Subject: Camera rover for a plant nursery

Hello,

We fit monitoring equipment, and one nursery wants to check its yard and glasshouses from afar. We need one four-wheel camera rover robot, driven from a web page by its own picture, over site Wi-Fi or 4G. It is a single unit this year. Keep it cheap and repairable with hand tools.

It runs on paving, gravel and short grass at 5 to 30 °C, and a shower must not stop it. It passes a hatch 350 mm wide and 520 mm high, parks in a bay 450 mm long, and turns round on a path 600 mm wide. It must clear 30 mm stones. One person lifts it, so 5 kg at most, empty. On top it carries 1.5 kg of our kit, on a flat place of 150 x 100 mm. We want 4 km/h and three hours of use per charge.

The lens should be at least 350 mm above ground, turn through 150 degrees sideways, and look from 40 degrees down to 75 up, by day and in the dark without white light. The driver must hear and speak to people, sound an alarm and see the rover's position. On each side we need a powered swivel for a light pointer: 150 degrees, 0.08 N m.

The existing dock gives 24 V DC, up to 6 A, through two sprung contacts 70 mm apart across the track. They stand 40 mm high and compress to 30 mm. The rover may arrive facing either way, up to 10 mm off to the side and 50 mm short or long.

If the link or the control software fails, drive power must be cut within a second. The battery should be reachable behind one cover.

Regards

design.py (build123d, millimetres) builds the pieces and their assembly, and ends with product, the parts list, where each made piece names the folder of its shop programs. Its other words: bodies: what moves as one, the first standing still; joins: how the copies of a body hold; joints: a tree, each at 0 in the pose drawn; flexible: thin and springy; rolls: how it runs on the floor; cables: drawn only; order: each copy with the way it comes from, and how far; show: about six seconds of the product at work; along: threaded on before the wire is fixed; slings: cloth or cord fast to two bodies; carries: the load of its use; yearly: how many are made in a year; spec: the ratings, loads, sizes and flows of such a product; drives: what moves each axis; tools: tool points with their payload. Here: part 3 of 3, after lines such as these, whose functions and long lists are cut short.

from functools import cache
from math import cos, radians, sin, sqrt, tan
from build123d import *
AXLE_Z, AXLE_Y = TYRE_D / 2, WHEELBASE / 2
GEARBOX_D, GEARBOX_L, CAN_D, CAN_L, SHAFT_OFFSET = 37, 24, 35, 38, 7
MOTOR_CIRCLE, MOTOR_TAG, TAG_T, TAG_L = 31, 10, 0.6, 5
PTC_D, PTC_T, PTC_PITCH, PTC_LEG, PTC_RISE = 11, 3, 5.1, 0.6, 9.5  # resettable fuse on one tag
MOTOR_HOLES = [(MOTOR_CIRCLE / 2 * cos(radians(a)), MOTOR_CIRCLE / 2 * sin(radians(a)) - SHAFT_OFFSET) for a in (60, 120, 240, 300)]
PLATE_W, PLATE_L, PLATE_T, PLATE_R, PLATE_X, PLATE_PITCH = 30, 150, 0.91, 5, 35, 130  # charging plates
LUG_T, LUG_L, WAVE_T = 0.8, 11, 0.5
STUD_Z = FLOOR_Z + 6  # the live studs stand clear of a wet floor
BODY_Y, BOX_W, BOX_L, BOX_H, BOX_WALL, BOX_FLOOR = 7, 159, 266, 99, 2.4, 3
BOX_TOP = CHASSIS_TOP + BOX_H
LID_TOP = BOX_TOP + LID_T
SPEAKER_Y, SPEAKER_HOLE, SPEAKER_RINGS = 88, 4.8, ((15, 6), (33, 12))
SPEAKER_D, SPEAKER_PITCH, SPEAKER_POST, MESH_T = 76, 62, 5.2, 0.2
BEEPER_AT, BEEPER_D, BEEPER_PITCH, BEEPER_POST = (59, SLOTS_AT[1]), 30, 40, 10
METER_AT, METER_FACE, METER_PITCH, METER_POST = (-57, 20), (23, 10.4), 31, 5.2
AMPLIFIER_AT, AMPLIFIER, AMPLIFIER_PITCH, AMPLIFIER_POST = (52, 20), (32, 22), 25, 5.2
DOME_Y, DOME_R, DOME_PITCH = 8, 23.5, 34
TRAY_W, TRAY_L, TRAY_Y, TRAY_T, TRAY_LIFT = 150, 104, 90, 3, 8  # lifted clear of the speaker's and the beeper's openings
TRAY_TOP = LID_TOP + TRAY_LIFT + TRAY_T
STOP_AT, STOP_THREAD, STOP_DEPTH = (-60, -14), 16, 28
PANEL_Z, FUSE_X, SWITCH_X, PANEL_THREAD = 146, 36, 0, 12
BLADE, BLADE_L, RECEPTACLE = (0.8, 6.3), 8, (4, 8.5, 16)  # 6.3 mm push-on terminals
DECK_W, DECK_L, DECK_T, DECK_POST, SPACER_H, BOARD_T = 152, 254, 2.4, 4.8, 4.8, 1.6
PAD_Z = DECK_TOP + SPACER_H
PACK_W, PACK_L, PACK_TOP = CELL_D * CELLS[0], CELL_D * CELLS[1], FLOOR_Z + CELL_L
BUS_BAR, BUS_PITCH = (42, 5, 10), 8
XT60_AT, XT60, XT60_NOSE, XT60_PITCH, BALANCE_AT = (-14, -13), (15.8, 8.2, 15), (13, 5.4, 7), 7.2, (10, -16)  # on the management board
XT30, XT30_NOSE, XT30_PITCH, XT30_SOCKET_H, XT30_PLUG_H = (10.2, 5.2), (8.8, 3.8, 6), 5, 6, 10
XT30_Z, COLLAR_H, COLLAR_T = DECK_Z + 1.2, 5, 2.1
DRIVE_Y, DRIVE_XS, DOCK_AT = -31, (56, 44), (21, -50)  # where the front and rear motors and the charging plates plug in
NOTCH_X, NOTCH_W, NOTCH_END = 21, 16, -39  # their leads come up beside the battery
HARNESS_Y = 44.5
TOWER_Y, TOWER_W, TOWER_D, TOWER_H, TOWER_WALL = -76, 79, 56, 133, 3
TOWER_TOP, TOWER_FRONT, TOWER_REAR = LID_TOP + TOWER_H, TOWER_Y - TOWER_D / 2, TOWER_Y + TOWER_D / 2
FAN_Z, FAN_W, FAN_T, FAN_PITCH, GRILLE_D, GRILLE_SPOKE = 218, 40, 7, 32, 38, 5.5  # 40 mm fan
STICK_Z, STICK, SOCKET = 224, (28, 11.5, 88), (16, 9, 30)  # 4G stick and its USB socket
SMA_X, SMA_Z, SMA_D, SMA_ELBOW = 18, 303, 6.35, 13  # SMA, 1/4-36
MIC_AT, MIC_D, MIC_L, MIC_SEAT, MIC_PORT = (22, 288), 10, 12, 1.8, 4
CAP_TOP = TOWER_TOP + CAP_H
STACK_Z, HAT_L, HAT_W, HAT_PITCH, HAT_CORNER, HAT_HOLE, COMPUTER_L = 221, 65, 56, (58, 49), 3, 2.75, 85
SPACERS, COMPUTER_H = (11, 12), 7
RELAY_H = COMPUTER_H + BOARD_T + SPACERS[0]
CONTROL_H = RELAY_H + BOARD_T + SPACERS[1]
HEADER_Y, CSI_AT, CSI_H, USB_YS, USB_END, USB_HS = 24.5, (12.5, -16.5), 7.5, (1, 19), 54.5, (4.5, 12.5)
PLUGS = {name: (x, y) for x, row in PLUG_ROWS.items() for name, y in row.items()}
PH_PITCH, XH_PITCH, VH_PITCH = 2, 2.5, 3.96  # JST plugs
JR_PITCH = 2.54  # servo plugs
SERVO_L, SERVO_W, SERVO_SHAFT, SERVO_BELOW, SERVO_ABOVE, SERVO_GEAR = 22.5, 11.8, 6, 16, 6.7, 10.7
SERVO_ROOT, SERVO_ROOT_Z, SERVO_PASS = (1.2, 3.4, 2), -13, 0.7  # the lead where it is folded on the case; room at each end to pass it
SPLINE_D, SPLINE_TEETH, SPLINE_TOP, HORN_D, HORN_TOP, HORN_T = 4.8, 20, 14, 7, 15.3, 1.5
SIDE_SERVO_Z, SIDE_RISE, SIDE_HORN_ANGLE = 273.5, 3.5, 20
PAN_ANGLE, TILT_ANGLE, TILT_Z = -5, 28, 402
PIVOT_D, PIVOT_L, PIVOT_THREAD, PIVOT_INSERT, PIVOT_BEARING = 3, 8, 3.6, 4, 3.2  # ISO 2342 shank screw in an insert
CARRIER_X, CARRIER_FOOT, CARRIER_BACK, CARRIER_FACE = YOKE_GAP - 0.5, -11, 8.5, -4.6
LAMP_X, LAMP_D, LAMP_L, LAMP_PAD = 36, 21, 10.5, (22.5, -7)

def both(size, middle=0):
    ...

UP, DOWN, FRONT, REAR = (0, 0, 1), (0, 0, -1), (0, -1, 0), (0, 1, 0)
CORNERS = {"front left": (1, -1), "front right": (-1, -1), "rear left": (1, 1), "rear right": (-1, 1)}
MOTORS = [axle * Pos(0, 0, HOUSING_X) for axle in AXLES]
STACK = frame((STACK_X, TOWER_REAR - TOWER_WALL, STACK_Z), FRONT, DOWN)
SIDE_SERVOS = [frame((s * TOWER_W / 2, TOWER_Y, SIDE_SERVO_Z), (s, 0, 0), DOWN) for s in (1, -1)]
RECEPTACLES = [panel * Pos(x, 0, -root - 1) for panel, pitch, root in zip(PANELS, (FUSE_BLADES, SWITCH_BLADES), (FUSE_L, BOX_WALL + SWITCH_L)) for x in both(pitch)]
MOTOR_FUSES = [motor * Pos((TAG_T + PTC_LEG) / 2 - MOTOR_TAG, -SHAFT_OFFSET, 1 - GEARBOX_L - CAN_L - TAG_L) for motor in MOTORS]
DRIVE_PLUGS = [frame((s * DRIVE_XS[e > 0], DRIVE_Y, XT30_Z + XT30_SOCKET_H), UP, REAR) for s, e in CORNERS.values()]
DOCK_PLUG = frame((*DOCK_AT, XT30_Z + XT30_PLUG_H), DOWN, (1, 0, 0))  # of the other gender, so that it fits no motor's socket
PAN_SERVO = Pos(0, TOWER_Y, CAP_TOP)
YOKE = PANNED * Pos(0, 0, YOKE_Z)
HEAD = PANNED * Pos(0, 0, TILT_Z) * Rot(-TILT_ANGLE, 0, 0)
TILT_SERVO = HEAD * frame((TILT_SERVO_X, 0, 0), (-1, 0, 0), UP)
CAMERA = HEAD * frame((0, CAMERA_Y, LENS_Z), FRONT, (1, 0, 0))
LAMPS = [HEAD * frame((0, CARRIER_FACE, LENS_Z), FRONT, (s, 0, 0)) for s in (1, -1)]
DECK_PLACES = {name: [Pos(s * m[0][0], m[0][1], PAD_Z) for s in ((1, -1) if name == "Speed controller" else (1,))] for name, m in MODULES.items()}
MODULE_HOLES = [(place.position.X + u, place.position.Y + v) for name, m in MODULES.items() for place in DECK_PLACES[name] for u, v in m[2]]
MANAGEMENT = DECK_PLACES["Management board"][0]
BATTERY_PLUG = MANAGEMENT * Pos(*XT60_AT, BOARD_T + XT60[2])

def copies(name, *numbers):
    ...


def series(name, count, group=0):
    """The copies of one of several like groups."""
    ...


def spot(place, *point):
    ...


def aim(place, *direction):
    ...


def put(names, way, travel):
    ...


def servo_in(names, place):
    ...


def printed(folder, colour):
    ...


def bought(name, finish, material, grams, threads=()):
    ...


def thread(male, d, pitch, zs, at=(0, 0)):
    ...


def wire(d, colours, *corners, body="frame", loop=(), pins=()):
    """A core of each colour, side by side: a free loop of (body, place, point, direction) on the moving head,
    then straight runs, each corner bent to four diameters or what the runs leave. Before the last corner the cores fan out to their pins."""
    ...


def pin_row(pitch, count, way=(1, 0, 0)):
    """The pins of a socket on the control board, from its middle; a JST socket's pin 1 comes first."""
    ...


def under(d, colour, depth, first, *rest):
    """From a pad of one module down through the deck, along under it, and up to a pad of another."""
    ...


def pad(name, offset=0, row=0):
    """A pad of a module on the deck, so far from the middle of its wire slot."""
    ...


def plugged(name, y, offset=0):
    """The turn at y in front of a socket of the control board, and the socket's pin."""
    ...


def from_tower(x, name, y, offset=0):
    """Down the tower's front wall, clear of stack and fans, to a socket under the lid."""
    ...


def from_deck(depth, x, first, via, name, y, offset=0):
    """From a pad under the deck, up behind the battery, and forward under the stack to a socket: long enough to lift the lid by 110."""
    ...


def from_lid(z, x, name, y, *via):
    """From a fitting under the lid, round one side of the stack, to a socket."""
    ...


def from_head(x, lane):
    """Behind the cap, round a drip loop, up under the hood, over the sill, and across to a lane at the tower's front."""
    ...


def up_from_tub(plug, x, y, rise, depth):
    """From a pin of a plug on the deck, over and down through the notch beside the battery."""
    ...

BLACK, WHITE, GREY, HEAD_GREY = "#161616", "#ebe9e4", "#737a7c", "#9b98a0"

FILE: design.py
STAINLESS = {"material": "stainless steel 304", "finish": "stainless steel"}  # A2
WHEEL_UNIT = "model-car wheel 130 x 57, foam-filled tyre glued to a plated rim, 12 mm hexagon"
MOTOR_UNIT = "brushed DC gear motor 12 V 180 rpm, 37 mm, spur gears 50:1, 2 N m and 6 A at stall, suppression capacitors"
HEAD_SERVO = "micro servo SG90 5 V 9 g, 0.16 N m, 180 degrees, with potentiometer"
SIDE_SERVO = "metal-gear micro servo 5 V 14 g, 0.3 N m, 180 degrees, with potentiometer"
CAMERA_UNIT = "day-and-night camera 5 megapixel 3.3 V with 175 degree fisheye lens"
LAMP_UNIT = "infrared LED lamp 850 nm 3.3 V 1 W with lens"
BLOCK_UNIT = "distribution terminal block 32 V 30 A, two bus bars of six screw terminals"
SMA_PITCH = 0.706  # 36 to the inch
LANE_Y, HARNESS_Z, TUB_Z = TOWER_FRONT + TOWER_WALL + 1.5, 126, 54
MAIN, MOTOR, SIGNAL, SERVO = 3.2, 2, 1.2, 1  # outer diameters: 12, 18, 26 and 28 AWG
POLES, SERVO_CORES = ("red", "black"), "brown red orange"
SERVO_PINS = pin_row(JR_PITCH, 3, UP)  # ground, supply, pulses
SIDES = (("left", 1), ("right", -1))
OUTWARD = [(s, 0, 0) for s, _ in CORNERS.values()]
HEAD_LEFT, HEAD_FRONT = aim(HEAD, 1, 0, 0), aim(HEAD, 0, -1, 0)
HEAD_RIGHT = tuple(-v for v in HEAD_LEFT)
BLOCK_PLUS, BLOCK_MINUS = ([pad("Terminal block", (k - 2.5) * BUS_BAR[0] / 6, row) for k in range(6)] for row in both(BUS_PITCH))
FUSE_OUT, FUSE_IN, SWITCH_OUT, SWITCH_IN = (spot(place, 0, 0, -RECEPTACLE[2]) for place in RECEPTACLES)
DOCK_PINS = [spot(DOCK_PLUG, u, 0, 0)[:2] for u in both(-XT30_PITCH)]
USB_ENDS = [spot(STACK, USB_END + 26, USB_YS[0], COMPUTER_H + BOARD_T + h) for h in USB_HS]
SPEAKER_Z, BEEPER_Z, METER_Z, AMPLIFIER_Z = (BOX_TOP - post - BOARD_T for post in (SPEAKER_POST + 6.7, BEEPER_POST, METER_POST, AMPLIFIER_POST))

# Supply rails
#   24 V, 6 A: dock -> charging plates -> plug -> 7.5 A fuse -> bridge -> charger, and -> changeover module (18 AWG)
#     the bridge lets the rover dock either way round; the plates are dead off the dock
#   12.6 V, 5 A: charger -> 7.5 A fuse -> management board (18 AWG) -> battery
#   11.1 V, 24 A at stall: battery -> plug -> management board -> 30 A fuse -> main switch -> terminal block (12 AWG)
#     block -> left and right speed controller, 12 A each -> plugs -> resettable fuses -> their two motors, 6 A each (18 AWG)
#     each resettable fuse carries the rated 1.5 A, and opens in about 15 seconds on a jammed wheel
#     block -> 7.5 A fuse -> voltmeter, and -> changeover module, whose diodes pass the higher supply without a gap -> both converters
#   5 V, 5 A for the logic, 3.1 A at most: converter -> control board, 4 A fuse -> computer and relay board by the 40-pin header
#     control board -> amplifier -> speaker, and -> receiver; relay 1 -> both fans; relay 2 -> beeper
#     computer's USB -> 4G stick -> antennas, and microphone
#   5 V, 5 A for the servos, 2.8 A with all stalled: servo converter -> control board, 4 A fuse -> pan, tilt and side servos
#     each servo reads its own potentiometer
#   3.3 V: computer -> ribbon -> camera -> lamps, through the camera's screws
# Signals: control board -> switch inputs of the lamps, and pulse inputs of the speed controllers
#   a watchdog on the control board blocks the drives' pulses and breaks the enable leads half a second after the control program's last heartbeat
#   relays 3 and 4 close the enable leads of the speed controllers; the computer opens them half a second after the web page's last signal
#   the stop button has a contact in each controller's enable lead; the main switch also cuts the drives
# Deck and stack are each wired on the bench, and every lead that leaves them ends in a plug.
# The small plugs on the control board's sockets are left out
leads = [
    # battery, fuse holder and main switch
    *[wire(MAIN, colour, (x - 14, 25, PACK_TOP), (x - 14, 25, z + 14), (x, y, z + 14), (x, y, z))
      for colour, (x, y, z) in zip(POLES, [spot(BATTERY_PLUG, u, 0, XT60[1]) for u in both(XT60_PITCH)])],
    wire(SERVO, "black blue yellow red white white", (-16, 0, PACK_TOP), (-16, 0, 133), (*spot(MANAGEMENT, *BALANCE_AT, 0)[:2], 133), spot(MANAGEMENT, *BALANCE_AT, BOARD_T + 6)),
    wire(MAIN, "red", (*pad("Management board", 18), PAD_Z), (*pad("Management board", 18), 82), (50, 66, 82), (50, 66, 110), (FUSE_IN[0], 66, PANEL_Z), FUSE_IN),
    wire(MAIN, "red", FUSE_OUT, (FUSE_OUT[0], 72, PANEL_Z), (SWITCH_IN[0], 72, PANEL_Z), SWITCH_IN),
    wire(MAIN, "red", SWITCH_OUT, (SWITCH_OUT[0], 72, PANEL_Z), (-27, 62, PANEL_Z), (-27, HARNESS_Y, 130), (-27, HARNESS_Y, 64), (-48, HARNESS_Y, 64), (-48, -28, 64),
         (*BLOCK_PLUS[2], 64), (*BLOCK_PLUS[2], PAD_Z)),
    # under the deck
    under(MAIN, "black", 82, pad("Management board", 11), (-55, 56), (-55, -20), BLOCK_MINUS[1]),
    under(MAIN, "red", 78, BLOCK_PLUS[0], (-51, 4)),
    under(MAIN, "black", 80, BLOCK_MINUS[0], (-58.5, 4)),
    under(MAIN, "red", 80, BLOCK_PLUS[5], (50, -55), (58.5, 4)),
    under(MAIN, "black", 80, BLOCK_MINUS[5], (41, -45), (51, 4)),

    *[wire(MOTOR, colour, (*first, PAD_Z), (*first, depth), (*pin[:2], depth), pin)
      for plug, (s, e) in zip(DRIVE_PLUGS, CORNERS.values()) for colour, u, depth in zip(POLES, both(-XT30_PITCH), (84, 88))
      for first, pin in [((s * (54.5 - e * 3.5), u - 6), spot(plug, -u, 0, -XT30_SOCKET_H))]],
    wire(MOTOR, "red", (*DOCK_PINS[0], XT30_Z), (*DOCK_PINS[0], 90), (*pad("Dock fuse", -4), 90), (*pad("Dock fuse", -4), PAD_Z)),
    wire(MOTOR, "black", (*DOCK_PINS[1], XT30_Z), (*DOCK_PINS[1], 90), (*pad("Bridge", -9), 90), (*pad("Bridge", -9), PAD_Z)),
    under(MOTOR, "red", 90, pad("Dock fuse", 4), pad("Bridge", -5)),
    under(MOTOR, "red", 90, pad("Bridge", 0), pad("Changeover module", 8)),
    under(MOTOR, "black", 90, pad("Bridge", 6), pad("Changeover module", 12)),
    under(MOTOR, "red", 82, pad("Bridge", 3), (58, -45), (56, -20), (65, -10), (65, 90), (-20, 94), pad("Charger", 13)),
    under(MOTOR, "black", 78, pad("Bridge", 9), (58, -45), (56, -20), (65, -10), (65, 90), (-20, 94), pad("Charger", 7)),
    under(MOTOR, "red", 90, pad("Charger", -13), pad("Charge fuse", -4)),
    under(MOTOR, "red", 78, pad("Charge fuse", 4), pad("Management board", -12)),
    under(MOTOR, "black", 90, pad("Charger", -7), pad("Management board", -18)),
    under(MOTOR, "red", 88, BLOCK_PLUS[4], pad("Logic fuse", -4)),
    under(MOTOR, "red", 90, pad("Logic fuse", 4), pad("Changeover module", 0)),
    under(MOTOR, "black", 82, BLOCK_MINUS[4], (-4, -84), pad("Changeover module", 4)),
    under(MOTOR, "red", 84, pad("Changeover module", -13, 1.5), pad("Converter", -14)),
    under(MOTOR, "black", 90, pad("Changeover module", -6, 1.5), pad("Converter", -8)),
    under(MOTOR, "red", 90, pad("Changeover module", -11, -2), pad("Servo converter", -7, -2)),
    under(MOTOR, "black", 82, pad("Changeover module", -4, -2), pad("Servo converter", -13, -2)),
    # from the tub to the deck's sockets; they are drawn up through the battery's opening and laid in its notches
    *[wire(MOTOR, colour, *up_from_tub(spot(plug, u, 0, XT30_PLUG_H), s * (NOTCH_X + 5 * e), DRIVE_Y + u, 9 - 1.5 * e, TUB_Z - u / 2),
           *[(s * x, y, TUB_Z - u / 2) for x, y in ([(lane, -80)] if e < 0 else [(46 - u, DRIVE_Y + u), (46 - u, 50 - u), (lane, 80)])], (s * lane, tag[1], tag[2]), tag)
      for motor, fuse, plug, (s, e) in zip(MOTORS, MOTOR_FUSES, DRIVE_PLUGS, CORNERS.values())
      for colour, u, tag in zip(POLES, both(XT30_PITCH), (spot(fuse, PTC_PITCH, -1, -PTC_LEG / 2), spot(motor, MOTOR_TAG, -SHAFT_OFFSET, -GEARBOX_L - CAN_L - TAG_L)))
      for lane in [8 if abs(tag[1]) < AXLE_Y else 4]],
    *[wire(MOTOR, colour, *up_from_tub((*pin, XT30_Z + XT30_PLUG_H + XT30_SOCKET_H), pin[0], NOTCH_END + 2.5, 8, STUD_Z + 2),
           (x, -PLATE_PITCH / 2, STUD_Z + 2), (s * (PLATE_X - LUG_L), -PLATE_PITCH / 2, STUD_Z + 2)) for colour, pin, s, x in zip(POLES, DOCK_PINS, (1, -1), (14, 2))],
    # from the deck to the control board
    *[wire(MOTOR, colour, *from_deck(depth, 13 + 2.6 * k, first, via, "supply", -107, (k - 2) * VH_PITCH)) for k, (colour, first, depth, via) in enumerate((
        ("black", pad("Servo converter", 13, 1), 74, [(34, -42), (41, -24), (41, HARNESS_Y - 4)]),
        ("red", pad("Servo converter", 7, 1), 76, [(34, -42), (41, -24), (41, HARNESS_Y - 4)]),
        ("black", pad("Converter", 14), 84, [(34, -42), (41, -24), (41, HARNESS_Y - 4)]),
        ("red", pad("Converter", 8), 86, [(34, -42), (41, -24), (41, HARNESS_Y - 4)]),
        ("yellow", pad("Logic fuse", 6.5), 88, [(34, -42), (41, -24), (41, HARNESS_Y - 4)])))],
    *[wire(SIGNAL, colour, *from_deck(depth, 27 + 1.8 * k, (s * u, 19), [(s * u, 57), (27 + 1.8 * k, 57)], "enable", -110, (k - 1.5) * XH_PITCH))
      for k, (colour, s, u, depth) in enumerate((("red", -1, 50, 90), ("black", -1, 52, 88), ("red", 1, 50, 88), ("black", 1, 52, 90)))],
    *[wire(SERVO, "brown orange", *from_deck(depth, x, (s * 57, 22), [(s * 62, 57), (x, 57)], f"{side} drive", -114), pins=SERVO_PINS[::2])
      for (side, s), x, depth in zip(SIDES, (39, 35.5), (86, 86))],
    # the relays' lead is clamped in their terminals before the control board goes on
    *[wire(SIGNAL, colour, *[spot(STACK, *at) for at in ((HAT_L / 2, y, h), (x, y, h), (x, -HAT_W / 2 - 3, h), (x, -HAT_W / 2 - 3, CONTROL_H + 13.5),
                                                        (x, PLUGS["relays"][1], CONTROL_H + 13.5), (x, PLUGS["relays"][1], CONTROL_H + BOARD_T))])
      for k, colour in enumerate("red orange red yellow blue green violet grey".split())
      for x, y, h in [(PLUGS["relays"][0] + (k - 3.5) * PH_PITCH, 5 * k - 17.5, RELAY_H + BOARD_T + 5.5)]],
    # under the lid
    wire(SIGNAL, "black red white", (AMPLIFIER_AT[0], AMPLIFIER_AT[1] - 9, AMPLIFIER_Z), *from_lid(160, 50, "sound", -119, (AMPLIFIER_AT[0], AMPLIFIER_AT[1] - 9)), pins=pin_row(XH_PITCH, 3)),
    wire(SIGNAL, "red black", (AMPLIFIER_AT[0], AMPLIFIER_AT[1] + 9, AMPLIFIER_Z), (AMPLIFIER_AT[0], AMPLIFIER_AT[1] + 9, 162), (27, SPEAKER_Y - 6, 162), (27, SPEAKER_Y - 6, SPEAKER_Z)),
    wire(SIGNAL, "red black", (*BEEPER_AT, BEEPER_Z), *from_lid(154, -50, "beeper", -102, BEEPER_AT, (20, -10)), pins=pin_row(PH_PITCH, 2)),
    wire(SIGNAL, "red black red black", (*STOP_AT, LID_TOP - STOP_DEPTH), *from_lid(130, -54, "stop", -112, STOP_AT), pins=pin_row(XH_PITCH, 4)),
    wire(SIGNAL, "red black", (*METER_AT, METER_Z), *from_lid(149, 46, "voltmeter", -104, METER_AT), pins=pin_row(XH_PITCH, 2)),
    wire(SERVO, "white green black red", (0, DOME_Y, LID_TOP), *from_lid(161, -46, "receiver", -112, (0, DOME_Y)), pins=pin_row(PH_PITCH, 4)),
    # in the tower
    *[wire(SERVO, "red black", (s * 34, TOWER_Y - 12, FAN_Z - FAN_W / 2), (s * 34, TOWER_Y - 12, BOX_TOP + 3), (x, TOWER_Y - 14, 170), (x, y, plugged("fans", y)[0][2]), *plugged("fans", y),
           pins=pin_row(PH_PITCH, 2)) for s, x, y in ((1, 29, -121), (-1, -39, -99))],
    *[wire(SERVO, SERVO_CORES, spot(place, -SERVO_SHAFT - SERVO_ROOT[0], 0, SERVO_ROOT_Z), spot(place, -SERVO_SHAFT - 8, 0, SERVO_ROOT_Z), (s * 26.5, LANE_Y, SIDE_SERVO_Z + SERVO_SHAFT + 8),
           *from_tower(s * 26.5, f"{side} side", -98), pins=SERVO_PINS) for (side, s), place in zip(SIDES, SIDE_SERVOS)],
    wire(SERVO, SERVO_CORES, spot(PAN_SERVO, -SERVO_SHAFT - SERVO_ROOT[0], 0, SERVO_ROOT_Z), (-16, TOWER_Y, CAP_TOP + SERVO_ROOT_Z), (-16, TOWER_Y - 6, TOWER_TOP + 8), (-21, TOWER_Y - 14, SMA_Z + 6),
         (-21, TOWER_Y - 14, SMA_Z - 10), *from_tower(-21, "pan", -106), pins=SERVO_PINS),
    wire(SERVO, SERVO_CORES, *from_head(10.3, 21), *from_tower(21, "tilt", -107), pins=SERVO_PINS,
         loop=[("head", TILT_SERVO, (-SERVO_SHAFT - 1.2, SERVO_ROOT[1] / 2, SERVO_ROOT_Z), (0, 1, 0)), ("head", HEAD, (9, CARRIER_BACK + 2, -SERVO_SHAFT - 1.2), (0, 1, 0)),
               ("yoke", YOKE, (10, 22, 2), (0, 0.6, -1))]),
    wire(SIGNAL, "yellow", *from_head(-10, -28), *from_tower(-31, "lamps", -113),
         loop=[("head", LAMPS[1], (*LAMP_PAD, BOARD_T), (0, 0, 1)), ("head", HEAD, (-23, -14, 20), (-0.1, 0, -1)), ("yoke", YOKE, (-25.5, -6, 9), (0, 0.5, -1)),
               ("yoke", YOKE, (-20.5, 6, -5.5), (0.4, 1, -0.6))]),
    wire(SIGNAL, "#1f8a66", *from_head(12.6, 28), *from_tower(31, "lamps", -116, PH_PITCH),
         loop=[("head", LAMPS[0], (*LAMP_PAD, BOARD_T), (0, 0, 1)), ("head", HEAD, (21, -12, 8), (-0.1, 0, -1)), ("yoke", YOKE, (19.5, -10.5, 5), (0, 0.05, -1)),
               ("yoke", YOKE, (22, -2, -5.5), (0.1, 1, -0.2)), ("frame", Location(), (17, TOWER_Y + 17, CAP_TOP + 1), (-0.4, 1, -0.6))]),
    wire(1, "red", *[spot(CAMERA, *at) for at in ((-14, 14, 7), (-10, 13.5, 8.5), (4, 15, 7), (15.5, 6, 6), (15.5, -13, 6), (7, -13.2, 4))], body="head"),
    *[wire(1.8, "#b08d57", (s * STICK[0] / 2, TOWER_Y - 19, SMA_Z), (s * 33, TOWER_Y - 19, SMA_Z), (s * 33, -72, SMA_Z), (s * SMA_X, -72, SMA_Z), (s * SMA_X, TOWER_REAR - TOWER_WALL - 7, SMA_Z)) for s in (1, -1)],
    wire(3, "black", (0, TOWER_Y - 20.5, STICK_Z - SOCKET[2]), (0, TOWER_Y - 20, 178), (39, TOWER_Y - 20, 178), (39, TOWER_Y - 20, 130), (39, USB_ENDS[0][1], 130), (*USB_ENDS[0][:2], 130), USB_ENDS[0]),
    wire(2.2, "black", (MIC_AT[0], TOWER_REAR - TOWER_WALL + MIC_SEAT - MIC_L, MIC_AT[1]), (MIC_AT[0] - 2, TOWER_Y - 8, MIC_AT[1]), (MIC_AT[0], TOWER_Y - 16, 250), (MIC_AT[0], TOWER_Y - 16, 184),
         (35, TOWER_Y - 15, 166), (35, TOWER_Y - 15, 130), (35, USB_ENDS[1][1], 130), (*USB_ENDS[1][:2], 130), USB_ENDS[1]),
]

TYRES = [*copies("Front tyre", 1, 2), *copies("Rear tyre", 1, 2)]
order = [
    {"put": ["Chassis-1"]},
    put(series("Chassis insert", 8), UP, 10),
    put(series("Charging plate", 2), DOWN, 10),
    put(series("Plate screw", 4), DOWN, 18),
    put(series("Ring terminal", 2), UP, 60),
    put(series("Plate washer", 4), UP, 60),
    put(series("Plate nut", 4), UP, 60),
]
for k, (corner, out) in enumerate(zip(CORNERS, OUTWARD)):
    order += [
        {"group": f"{corner} motor", "steps": [
            {"put": [f"Gearmotor-{k + 1}", f"Motor shaft-{k + 1}"]},
            put(f"Motor fuse-{k + 1}", UP, 25),
            put(f"End plate-{k + 1}", out, 30),
            put(series("Motor screw", 4, k), out, 20),
            put(f"Lip seal-{k + 1}", out, 20)]},
        put(f"@{corner} motor", out, 80),
        put(series("End plate screw", 4, k), out, 25),
    ]
order += [
    put("Body box-1", UP, 20),
    put(series("Box screw", 6), UP, 110),
    {"group": "deck", "steps": [
        {"put": ["Deck-1"]},
        put([f"{name}-{n + 1}" for name, places in DECK_PLACES.items() for n in range(len(places))] + series("Bus bar", 2), UP, 20),
        put(series("Module screw", len(MODULE_HOLES)), UP, 30),
        put([*series("Motor socket", 4), "Dock plug-1"], UP, 15)]},
    put("@deck", UP, 110),
    put(series("Deck screw", 6), UP, 110),
    put([*series("Motor plug", 4), "Dock socket-1"], UP, 12),
    put("Battery-1", UP, 160),
    put("Battery pad-1", UP, 90),
    put("Battery clamp-1", UP, 90),
    put(series("Clamp screw", 2), UP, 90),
    put("Fuse holder-1", REAR, 45),
    {"put": ["Panel nut-1"], "path": [[0, -40, 0], [0, 0, 60]]},
    {"put": ["Main switch-1"], "path": [[0, -30, 0], [0, 0, 60]]},
    put("Panel nut-2", REAR, 30),
    put(series("Push-on terminal", 4), FRONT, 12),
    put("Battery plug-1", UP, 12),
    {"group": "stack", "steps": [
        {"put": ["Sled-1"]},
        put(series("Sled insert", 6), FRONT, 10),
        put("Computer-1", FRONT, 40),
        put(series("Relay spacer", 4), FRONT, 20),
        put("Relay board-1", FRONT, 25),
        put(series("Control spacer", 4), FRONT, 20),
        put("Control board-1", FRONT, 15),
        put(series("Stack screw", 6), FRONT, 12),
        put(series("USB plug", 2), DOWN, 15)]},
    *[{"group": f"{side} fan", "steps": [{"put": [f"Fan-{k + 1}"]}, put(series("Fan insert", 2, k), (s, 0, 0), 10)]} for k, (side, s) in enumerate(SIDES)],
    {"group": "tower", "steps": [
        {"put": ["Tower-1"]},
        *[{"put": [f"@{side} fan"], "path": [[-s * 2, 0, 0], [0, 0, -60]]} for side, s in SIDES],
        put(series("Fan screw", 2, 0), (1, 0, 0), 25),
        put(series("Fan screw", 2, 1), (-1, 0, 0), 25),
        {"put": ["Microphone-1"], "path": [[0, -4, 0], [0, 0, 45]]},
        {"put": series("Antenna socket", 2), "path": [[0, -14, 0], [0, 0, 35]]},
        put(series("Socket nut", 2), REAR, 15),
        put("4G stick-1", UP, 115),
        put("USB socket-1", DOWN, 45),
        {"put": [*series("Cable tie", 2), "Long cable tie-1"], "in_place": "tied"}]},
    {"group": "yoke", "steps": [
        {"put": ["Pan yoke-1"]},
        put("Pan horn-1", DOWN, 10),
        put(series("Horn arm screw", 2), DOWN, 12)]},
    {"group": "head", "steps": [
        {"put": ["Camera carrier-1"]},
        put("Pivot insert-1", HEAD_LEFT, 10),
        put(["Head servo-2", "Head servo output-2"], HEAD_FRONT, 20),
        put("Head servo screw-3", HEAD_RIGHT, 25),
        put("Tilt horn-1", HEAD_RIGHT, 10),
        put(["Lamp-1", "Lamp lens-1"], HEAD_FRONT, 10),
        put(["Lamp-2", "Lamp lens-2"], HEAD_FRONT, 10),
        put(["Camera-1", "Camera sockets-1", "Fisheye lens-1"], HEAD_FRONT, 20),
        put(series("Camera screw", 4), HEAD_FRONT, 30)]},
    {"group": "cap", "steps": [
        {"put": ["Cap-1"]},
        servo_in(["Head servo-1", "Head servo output-1"], PAN_SERVO),
        put(series("Head servo screw", 2), UP, 20),
        put("@yoke", UP, 10),
        put("Head horn screw-1", UP, 35),
        put("@head", UP, 30),
        put("Pivot screw-1", HEAD_LEFT, 15),
        put("Head horn screw-2", HEAD_RIGHT, 15)]},
    {"group": "lid", "steps": [
        {"put": ["Lid-1"]},
        put(series("Lid insert", 2, 0), (1, 0, 0), 25),
        put(series("Lid insert", 2, 1), (-1, 0, 0), 25),
        put(series("Lid insert", 2, 2), DOWN, 10),
        put("Speaker mesh-1", DOWN, 20),
        put(["Speaker-1", "Beeper-1", "Voltmeter-1", "Amplifier-1"], DOWN, 25),
        put(series("Fitting screw", 10), DOWN, 30),
        put("Positioning receiver-1", UP, 10),
        put("Dome-1", UP, 15),
        put(series("Dome screw", 2), DOWN, 25),
        put("Tray-1", UP, 15),
        put(series("Tray screw", 4), DOWN, 25),
        put("Stop button-1", UP, 35),
        put("Stop nut-1", DOWN, 35),
        put("@tower", UP, 60),
        put(series("Tower screw", 4), UP, 15),
        *[step for k, out in enumerate(((1, 0, 0), (-1, 0, 0))) for step in (
            servo_in([f"Side servo-{k + 1}", f"Side servo output-{k + 1}"], SIDE_SERVOS[k]),
            put(series("Side servo screw", 2, k), out, 20),
            put(f"Side horn-{k + 1}", out, 10),
            put(f"Side horn screw-{k + 1}", out, 12))],
        put("@stack", DOWN, 90),
        put(series("Sled screw", 2), DOWN, 45),
        put("@cap", UP, 25),
        put("Cap screw-1", (1, 0, 0), 20),
        put("Cap screw-2", (-1, 0, 0), 20),
        # The ribbon is latched in the computer on the bench, laid over the sill before the cap goes on, and latched in the camera last
        {"put": ["Camera ribbon-1"], "in_place": "threaded"}]},
    put("@lid", UP, 70),
    put(series("Lid screw", 2, 0), (1, 0, 0), 25),
    put(series("Lid screw", 2, 1), (-1, 0, 0), 25),
    put(series("4G antenna", 2), REAR, 20),
]
for k, out in enumerate(OUTWARD):
    order += [
        put(f"Hex hub-{k + 1}", out, 20),
        put(series("Set screw", 2, k), UP, 10),
        put([f"Rim-{k + 1}", f"Tyre foam-{k + 1}", TYRES[k]], out, 40),
        put(f"Wheel washer-{k + 1}", out, 35),
        put(f"Wheel screw-{k + 1}", out, 45),
    ]

product = {
    "name": "Explorer130 four-wheel-drive outdoor camera rover robot",
    "yearly": 1,
    "pieces": {
        "Chassis": printed("chassis", BLACK),
        "End plate": printed("end_plate", BLACK),
        "Body box": printed("body_box", "#e2dfe0"),
        "Deck": printed("deck", GREY),
        "Battery clamp": printed("battery_clamp", GREY),
        "Lid": printed("lid", GREY),
        "Tray": printed("tray", GREY),
        "Dome": printed("dome", BLACK),
        "Tower": printed("tower", WHITE),
        "Sled": printed("sled", GREY),
        "Cap": printed("cap", GREY),
        "Pan yoke": printed("pan_yoke", HEAD_GREY),
        "Camera carrier": printed("camera_carrier", HEAD_GREY),
        "Hex hub": {"folder": "hex_hub", "material": "brass C360", "finish": "brass"},
        "Charging plate": {"folder": "charging_plate", "material": "copper", "finish": "copper"},
        "Battery pad": {"folder": "battery_pad", "material": "foam", "finish": "black foam"},
        "Control board": {"folder": "control_board", "material": "FR4", "finish": "green plastic"},
        "Front tyre": bought(WHEEL_UNIT, "black rubber", "rubber", 108),
        "Rear tyre": bought(WHEEL_UNIT, "black rubber", "rubber", 108),
        "Tyre foam": bought(WHEEL_UNIT, "grey foam", "foam", 10),
        "Rim": bought(WHEEL_UNIT, "chrome", "ABS", 34),
        "Gearmotor": bought(MOTOR_UNIT, "zinc steel", "steel", 195, [thread(False, 3, 0.5, (0, -6), at) for at in MOTOR_HOLES]),
        "Motor shaft": bought(MOTOR_UNIT, "steel", "hardened shaft steel", 7),
        "Motor fuse": bought("resettable fuse (PTC) 30 V, holds 1.85 A, trips at 3.7 A, radial", "#d9b23a plastic", "PA6", 0.7),
        "Lip seal": bought("shaft lip seal 6 x 10 x 2 NBR", "black rubber", "rubber NBR", 0.2),
        "Head servo": bought(HEAD_SERVO, "#1a3596 plastic", "PC", 8.5),
        "Head servo output": bought(HEAD_SERVO, "white plastic", "acetal (POM)", 0.5, [thread(False, 2, 0.4, (SPLINE_TOP, SPLINE_TOP - 6))]),
        "Side servo": bought(SIDE_SERVO, "#1c181c plastic", "ABS", 12),
        "Side servo output": bought(SIDE_SERVO, "brass", "brass C360", 1.5, [thread(False, 2, 0.4, (SPLINE_TOP, SPLINE_TOP - 6))]),
        "Pan horn": bought("servo cross horn, 20-tooth 4.8 spline", "white plastic", "PA6", 0.4),
        "Tilt horn": bought("servo horn, short arm, 20-tooth 4.8 spline", "white plastic", "PA6", 0.3),
        "Side horn": bought("servo horn, long arm, 20-tooth 4.8 spline", "white plastic", "PA6", 0.3),
        "Camera": bought(CAMERA_UNIT, "black plastic", "FR4", 9, [thread(False, 12, 0.5, (8, BOARD_T))]),
        "Camera sockets": bought(CAMERA_UNIT, "#d6c4a4 plastic", "PA6", 0.5),
        "Fisheye lens": bought(CAMERA_UNIT, "#0c0c0e plastic", "glass", 8, [thread(True, 12, 0.5, (8, 3))]),
        "Lamp": bought(LAMP_UNIT, "#232122 plastic", "FR4", 3.5),
        "Lamp lens": bought(LAMP_UNIT, "#b3aca0 plastic", "acrylic", 1.8),
        "Camera ribbon": {**bought("flat flexible camera cable, 15 ways at 1 mm, 400 long", "#e8e6da plastic", "PET", 2), "flexible": True},
        "Computer": bought("single-board computer Raspberry Pi 3 B, 5 V 4 W, Wi-Fi, with heat sink", "green plastic", "FR4", 48),
        "Relay board": bought("four-relay HAT 5 V, contacts 5 A, with stacking header", "blue plastic", "FR4", 36),
        **{name: bought(f"hexagon spacer M2.5 x {length}, male-female", "brass", "brass C360", 1.6, [thread(False, 2.5, 0.45, (length, length - 6)), thread(True, 2.5, 0.45, (0, -6))])
           for name, length in zip(("Relay spacer", "Control spacer"), SPACERS)},
        "Fan": bought("axial fan 40 x 40 x 7, 5 V 0.6 W, with 4.3 holes", "black plastic", "PBT-GF30", 9),
        "4G stick": bought("USB 4G modem stick 5 V 2.5 W with two TS9 antenna sockets", "white plastic", "ABS", 31),
        "USB socket": bought("USB-A extension lead, socket end", "black plastic", "PVC", 7),
        "USB plug": bought("USB-A plug on its lead", "black plastic", "PVC", 5),
        "Microphone": bought("USB microphone capsule 5 V, on its lead", "black plastic", "ABS", 4),
        **{name: {**bought("cable tie 140 x 2.2", "#e9e6da plastic", "PA6", 0.4), "flexible": True} for name in ("Cable tie", "Long cable tie")},  # the tight ones are trimmed
        "Antenna socket": bought("SMA bulkhead socket on a TS9 lead", "gold", "brass C360", 3, [thread(True, SMA_D, SMA_PITCH, (-TOWER_WALL, 8))]),
        "Socket nut": bought("SMA bulkhead nut 1/4-36", "gold", "brass C360", 0.4, [thread(False, SMA_D, SMA_PITCH, (0, 2))]),
        "4G antenna": bought("LTE whip antenna 110 long, hinged SMA plug", f"{BLACK} plastic", "ABS", 12, [{"male": False, "d": SMA_D, "pitch": SMA_PITCH, "from": [0, 3.5, 0], "to": [0, 8, 0]}]),
        "Battery": bought("lithium-ion battery 3S4P 18650, 11.1 V 13 Ah, with thermistor and balance lead", "#2a62b8 plastic", "steel", 580),
        "Battery plug": bought("XT60 plug on the battery's leads, 30 A", "yellow plastic", "PA6", 4),
        **{name: bought("mini blade fuse 7.5 A 32 V in a holder on a board", "black plastic", "FR4", 4) for name in ("Logic fuse", "Charge fuse", "Dock fuse")},
        **{name: bought("XT30 socket, 15 A", "yellow plastic", "PA6", 1) for name in ("Motor socket", "Dock socket")},
        **{name: bought("XT30 plug, 15 A", "yellow plastic", "PA6", 1) for name in ("Motor plug", "Dock plug")},
        "Push-on terminal": bought("insulated push-on crimp receptacle 6.3 x 0.8, 4 mm2", "yellow plastic", "PA6", 1.5),
        "Management board": bought("battery management and protection board 3S 40 A, with balancing and thermistor input", "blue plastic", "FR4", 16),
        "Charger": bought("synchronous constant-current constant-voltage charger module, 24 V in, 12.6 V 5 A out, 95 % efficient, with ideal diode against back-feed", "blue plastic", "FR4", 70),
        "Bridge": bought("ideal-diode bridge rectifier module 9 to 72 V 10 A", "green plastic", "FR4", 7),
        "Changeover module": bought("automatic supply changeover module with two ideal diodes, 5 to 48 V 10 A", "green plastic", "FR4", 7),
        **{name: bought("step-down converter module, 8 to 36 V in, 5 V 5 A out", "blue plastic", "FR4", 17) for name in ("Converter", "Servo converter")},
        "Terminal block": bought(BLOCK_UNIT, "black plastic", "PA6", 6),
        "Bus bar": bought(BLOCK_UNIT, "brass", "brass C360", 11),
        "Amplifier": bought("audio amplifier module 5 V 3 W", "green plastic", "FR4", 3),
        "Speed controller": bought("reversible brushed motor speed controller 60 A, 2 to 3 cells, with heat sink", "red plastic", "FR4", 39),
        "Speaker": bought("loudspeaker 76 mm, 4 ohm 3 W", "black plastic", "steel", 60),
        "Speaker mesh": bought("water-repellent acoustic mesh, disc 76, with adhesive rim", "black plastic", "PET", 0.5),
        "Beeper": bought("piezo beeper 3 to 24 V 10 mA", "#b9b2b8 plastic", "ABS", 6),
        "Voltmeter": bought("LED voltmeter 4 to 30 V", "black plastic", "FR4", 3),
        "Positioning receiver": bought("GPS receiver 5 V with patch antenna, self-adhesive", "#b99c6b plastic", "FR4", 6),
        "Fuse holder": bought("panel fuse holder with 30 A 32 V fuse", "black plastic", "PA6", 9, [thread(True, PANEL_THREAD, 1, (0, -12))]),
        "Main switch": bought("toggle switch 30 A 12 V DC", "black plastic", "PA6", 20, [thread(True, PANEL_THREAD, 1, (-BOX_WALL, 8))]),
        "Panel nut": bought("panel nut M12 x 1", "zinc steel", "steel", 2, [thread(False, PANEL_THREAD, 1, (0, 3))]),
        "Stop button": bought("latching mushroom stop button for a 16 mm hole, one-piece body, two opening contacts, sealed", "red plastic", "PA6", 20, [thread(True, STOP_THREAD, 1, (-12, 0))]),
        "Stop nut": bought("panel nut M16 x 1 of the stop button", "black plastic", "PA6", 0.5, [thread(False, STOP_THREAD, 1, (0, 3))]),
        "Ring terminal": bought("crimp ring terminal M3, 1 mm2", "tin", "copper", 0.6),
        "Plate screw": {"bought": "ISO7380 M3x16", **STAINLESS},  # carries the charging current from wet copper
        "Plate washer": {"bought": "DIN137 M3", **STAINLESS},  # keeps the contact pressed as the floor settles
        "Plate nut": {"bought": "ISO10511 M3", **STAINLESS},
        **{name: {"bought": "INSERT M3x6"} for name in ("Chassis insert", "Lid insert", "Fan insert")},
        "Sled insert": {"bought": "INSERT M2.5x4"},
        "Motor screw": {"bought": "ISO4762 M3x10"},  # with a nylon locking patch
        "Set screw": {"bought": "ISO4026 M4x4"},  # with a nylon locking patch
        "Wheel washer": {"bought": "ISO7089 M4"},
        "Wheel screw": {"bought": "ISO4762 M4x12"},  # with a nylon locking patch: liquid thread lock would crack the rim
        "Pivot screw": bought("slotted headless screw with plain shank M3 x 8", "blackened steel", "steel", 0.4, [thread(True, PIVOT_D, 0.5, (PIVOT_THREAD, 0))]),  # with a nylon locking patch; the thread's run-out seats on the insert, and is drawn plain
        "Pivot insert": {"bought": "INSERT M3x4"},
        "Stack screw": {"bought": "ISO7045 M2.5x6"},
        "Side horn screw": {"bought": "ISO7045 M2x6"},
        "Head horn screw": {"bought": "ISO7045 M2x8"},
        "End plate screw": {"bought": "TAPPING 2.9x19", "finish": "blackened steel"},
        "Head servo screw": {"bought": "TAPPING 2x8", "finish": "blackened steel"},
        "Side servo screw": {"bought": "TAPPING 2x8"},
        "Clamp screw": {"bought": "ISO7045 M3x30"},
        **{name: {"bought": "ISO7045 M3x8"} for name in ("Box screw", "Lid screw", "Fan screw", "Sled screw")},
        **{name: {"bought": "TAPPING 2.9x9.5"} for name in ("Deck screw", "Tower screw")},
        **{name: {"bought": "TAPPING 2.2x9.5"} for name in ("Dome screw", "Tray screw", "Cap screw", "Camera screw")},
        **{name: {"bought": "TAPPING 2.2x6.5"} for name in ("Fitting screw", "Module screw", "Horn arm screw")},
    },
    "bodies": {
        "frame": ["Chassis-1"],
        **{f"{corner} wheel": [TYRES[k], *[f"{name}-{k + 1}" for name in ("Motor shaft", "Hex hub", "Rim", "Tyre foam", "Wheel washer", "Wheel screw")], *series("Set screw", 2, k)]
           for k, corner in enumerate(CORNERS)},
        "yoke": ["Pan yoke-1", "Pan horn-1", "Tilt horn-1", *series("Head servo output", 2), *series("Head horn screw", 2), *series("Horn arm screw", 2)],
        "head": ["Camera carrier-1", "Head servo-2", "Head servo screw-3", "Pivot insert-1", "Pivot screw-1", "Camera-1", "Camera sockets-1", "Fisheye lens-1", *series("Lamp", 2), *series("Lamp lens", 2), *series("Camera screw", 4)],
        **{f"{side} horn": [f"{name}-{k + 1}" for name in ("Side servo output", "Side horn", "Side horn screw")] for k, (side, _) in enumerate(SIDES)},
    },
    "joins": [
        *[[name, "Chassis-1", "press"] for name in series("Chassis insert", 8)],  # knurled, and melted in
        *[[name, "Lid-1", "press"] for name in series("Lid insert", 6)],  # knurled, and melted in
        *[[name, "Sled-1", "press"] for name in series("Sled insert", 6)],  # knurled, and melted in
        *[[name, f"Fan-{k + 1}", "press"] for k in range(2) for name in series("Fan insert", 2, k)],  # knurled, and melted in
        *[[f"Motor fuse-{n}", f"Gearmotor-{n}", "solder"] for n in range(1, 5)],
        *[[name, "Deck-1", "glue"] for name in (*series("Motor socket", 4), "Dock plug-1")],
        *[[f"Motor plug-{n}", f"Motor socket-{n}", "press"] for n in range(1, 5)],
        ["Dock socket-1", "Dock plug-1", "press"],
        *[[name, part, "press"] for k, part in enumerate(("Fuse holder-1", "Main switch-1")) for name in series("Push-on terminal", 2, k)],
        *[[f"Lip seal-{n}", f"End plate-{n}", "press"] for n in range(1, 5)],  # the rubber rim is 0.2 over its seat, and drawn nearly to size
        *[[name, "Computer-1", "press"] for name in series("USB plug", 2)],
        *[[tie, held, "tie"] for tie in series("Cable tie", 2) for held in ("Tower-1", "4G stick-1")],
        *[["Long cable tie-1", held, "tie"] for held in ("Tower-1", "USB socket-1")],
        *[[name, "Terminal block-1", "press"] for name in series("Bus bar", 2)],
        ["4G stick-1", "USB socket-1", "press"],
        *[["Camera ribbon-1", socket, "press"] for socket in ("Camera sockets-1", "Computer-1")],  # each socket clamps it with a latch
        ["Battery plug-1", "Management board-1", "press"],
        ["Pivot insert-1", "Camera carrier-1", "press"],  # knurled, and melted in
        *[[f"Lamp lens-{n}", f"Lamp-{n}", "glue"] for n in (1, 2)],
        ["Microphone-1", "Tower-1", "glue"],
        ["Voltmeter-1", "Lid-1", "glue"],  # silicone, all round its window
        ["Head servo-1", "Cap-1", "glue"],  # silicone under its ears and along its case, against rain
        ["Speaker mesh-1", "Lid-1", "glue"],
        ["Positioning receiver-1", "Lid-1", "glue"],  # by its adhesive pad
        ["Battery pad-1", "Battery clamp-1", "glue"],
    ],
    "joints": [
        *[{"name": f"{corner} wheel", "type": "hinge", "on": "frame", "moves": f"{corner} wheel", "at": spot(motor, 0, 0, 0), "axis": [1, 0, 0]} for corner, motor in zip(CORNERS, MOTORS)],
        {"name": "pan", "type": "hinge", "on": "frame", "moves": "yoke", "at": spot(PAN_SERVO, 0, 0, SERVO_GEAR), "axis": UP, "range": [-90 - PAN_ANGLE, 90 - PAN_ANGLE]},
        {"name": "tilt", "type": "hinge", "on": "yoke", "moves": "head", "at": spot(HEAD, 0, 0, 0), "axis": HEAD_RIGHT, "range": [-45 - TILT_ANGLE, 85 - TILT_ANGLE]},
        *[{"name": f"{side} aim", "type": "hinge", "on": "frame", "moves": f"{side} horn", "at": spot(place, 0, 0, SERVO_GEAR), "axis": [1, 0, 0], "range": [-SIDE_HORN_ANGLE, 180 - SIDE_HORN_ANGLE]}
          for (side, _), place in zip(SIDES, SIDE_SERVOS)],
    ],
    "drives": [
        *[{"joint": f"{corner} wheel", "by": [f"Gearmotor-{k + 1}", f"Motor shaft-{k + 1}"], "rated": 0.5, "peak": 2, "speed": 1080} for k, corner in enumerate(CORNERS)],
        *[{"joint": joint, "by": [f"Head servo-{n}", f"Head servo output-{n}"], "rated": 0.06, "peak": 0.16, "speed": 600} for n, joint in ((1, "pan"), (2, "tilt"))],
        *[{"joint": f"{side} aim", "by": [f"Side servo-{k + 1}", f"Side servo output-{k + 1}"], "rated": 0.1, "peak": 0.3, "speed": 400} for k, (side, _) in enumerate(SIDES)],
    ],
    "tools": [{"on": "Fisheye lens-1", "at": spot(CAMERA, 0, 0, 17.5), "payload_kg": 0}, {"on": "Tray-1", "at": [0, TRAY_Y, TRAY_TOP], "payload_kg": 1.5}],
    "rolls": {"along": FRONT, "wheels": [[f"{corner} wheel", tyre] for corner, tyre in zip(CORNERS, TYRES)]},
    "slings": [["Camera ribbon-1", "frame", "head"]],
    "carries": [{"on": ["Tray-1"], "newtons": 15}],
    "cables": [core for lead in leads for core in lead],
    "order": order,
    "show": [
        {"move": {"roll": 300, "tilt": -TILT_ANGLE}, "seconds": 1.6},
        {"move": {"pan": 60, "left aim": 110, "right aim": 110}, "seconds": 1},
        {"move": {"pan": -50, "tilt": -55}, "seconds": 1.3},
        {"move": {"pan": 0, "tilt": 25, "left aim": 0, "right aim": 0}, "seconds": 1},
        {"move": {"roll": 0, "tilt": 0}, "seconds": 1.4},
    ],
    "spec": {"grams": 3800, "size": [302, 390, None], "volts": 11.1, "watts": 35, "run_hours": 3, "use": "outdoor"},
}
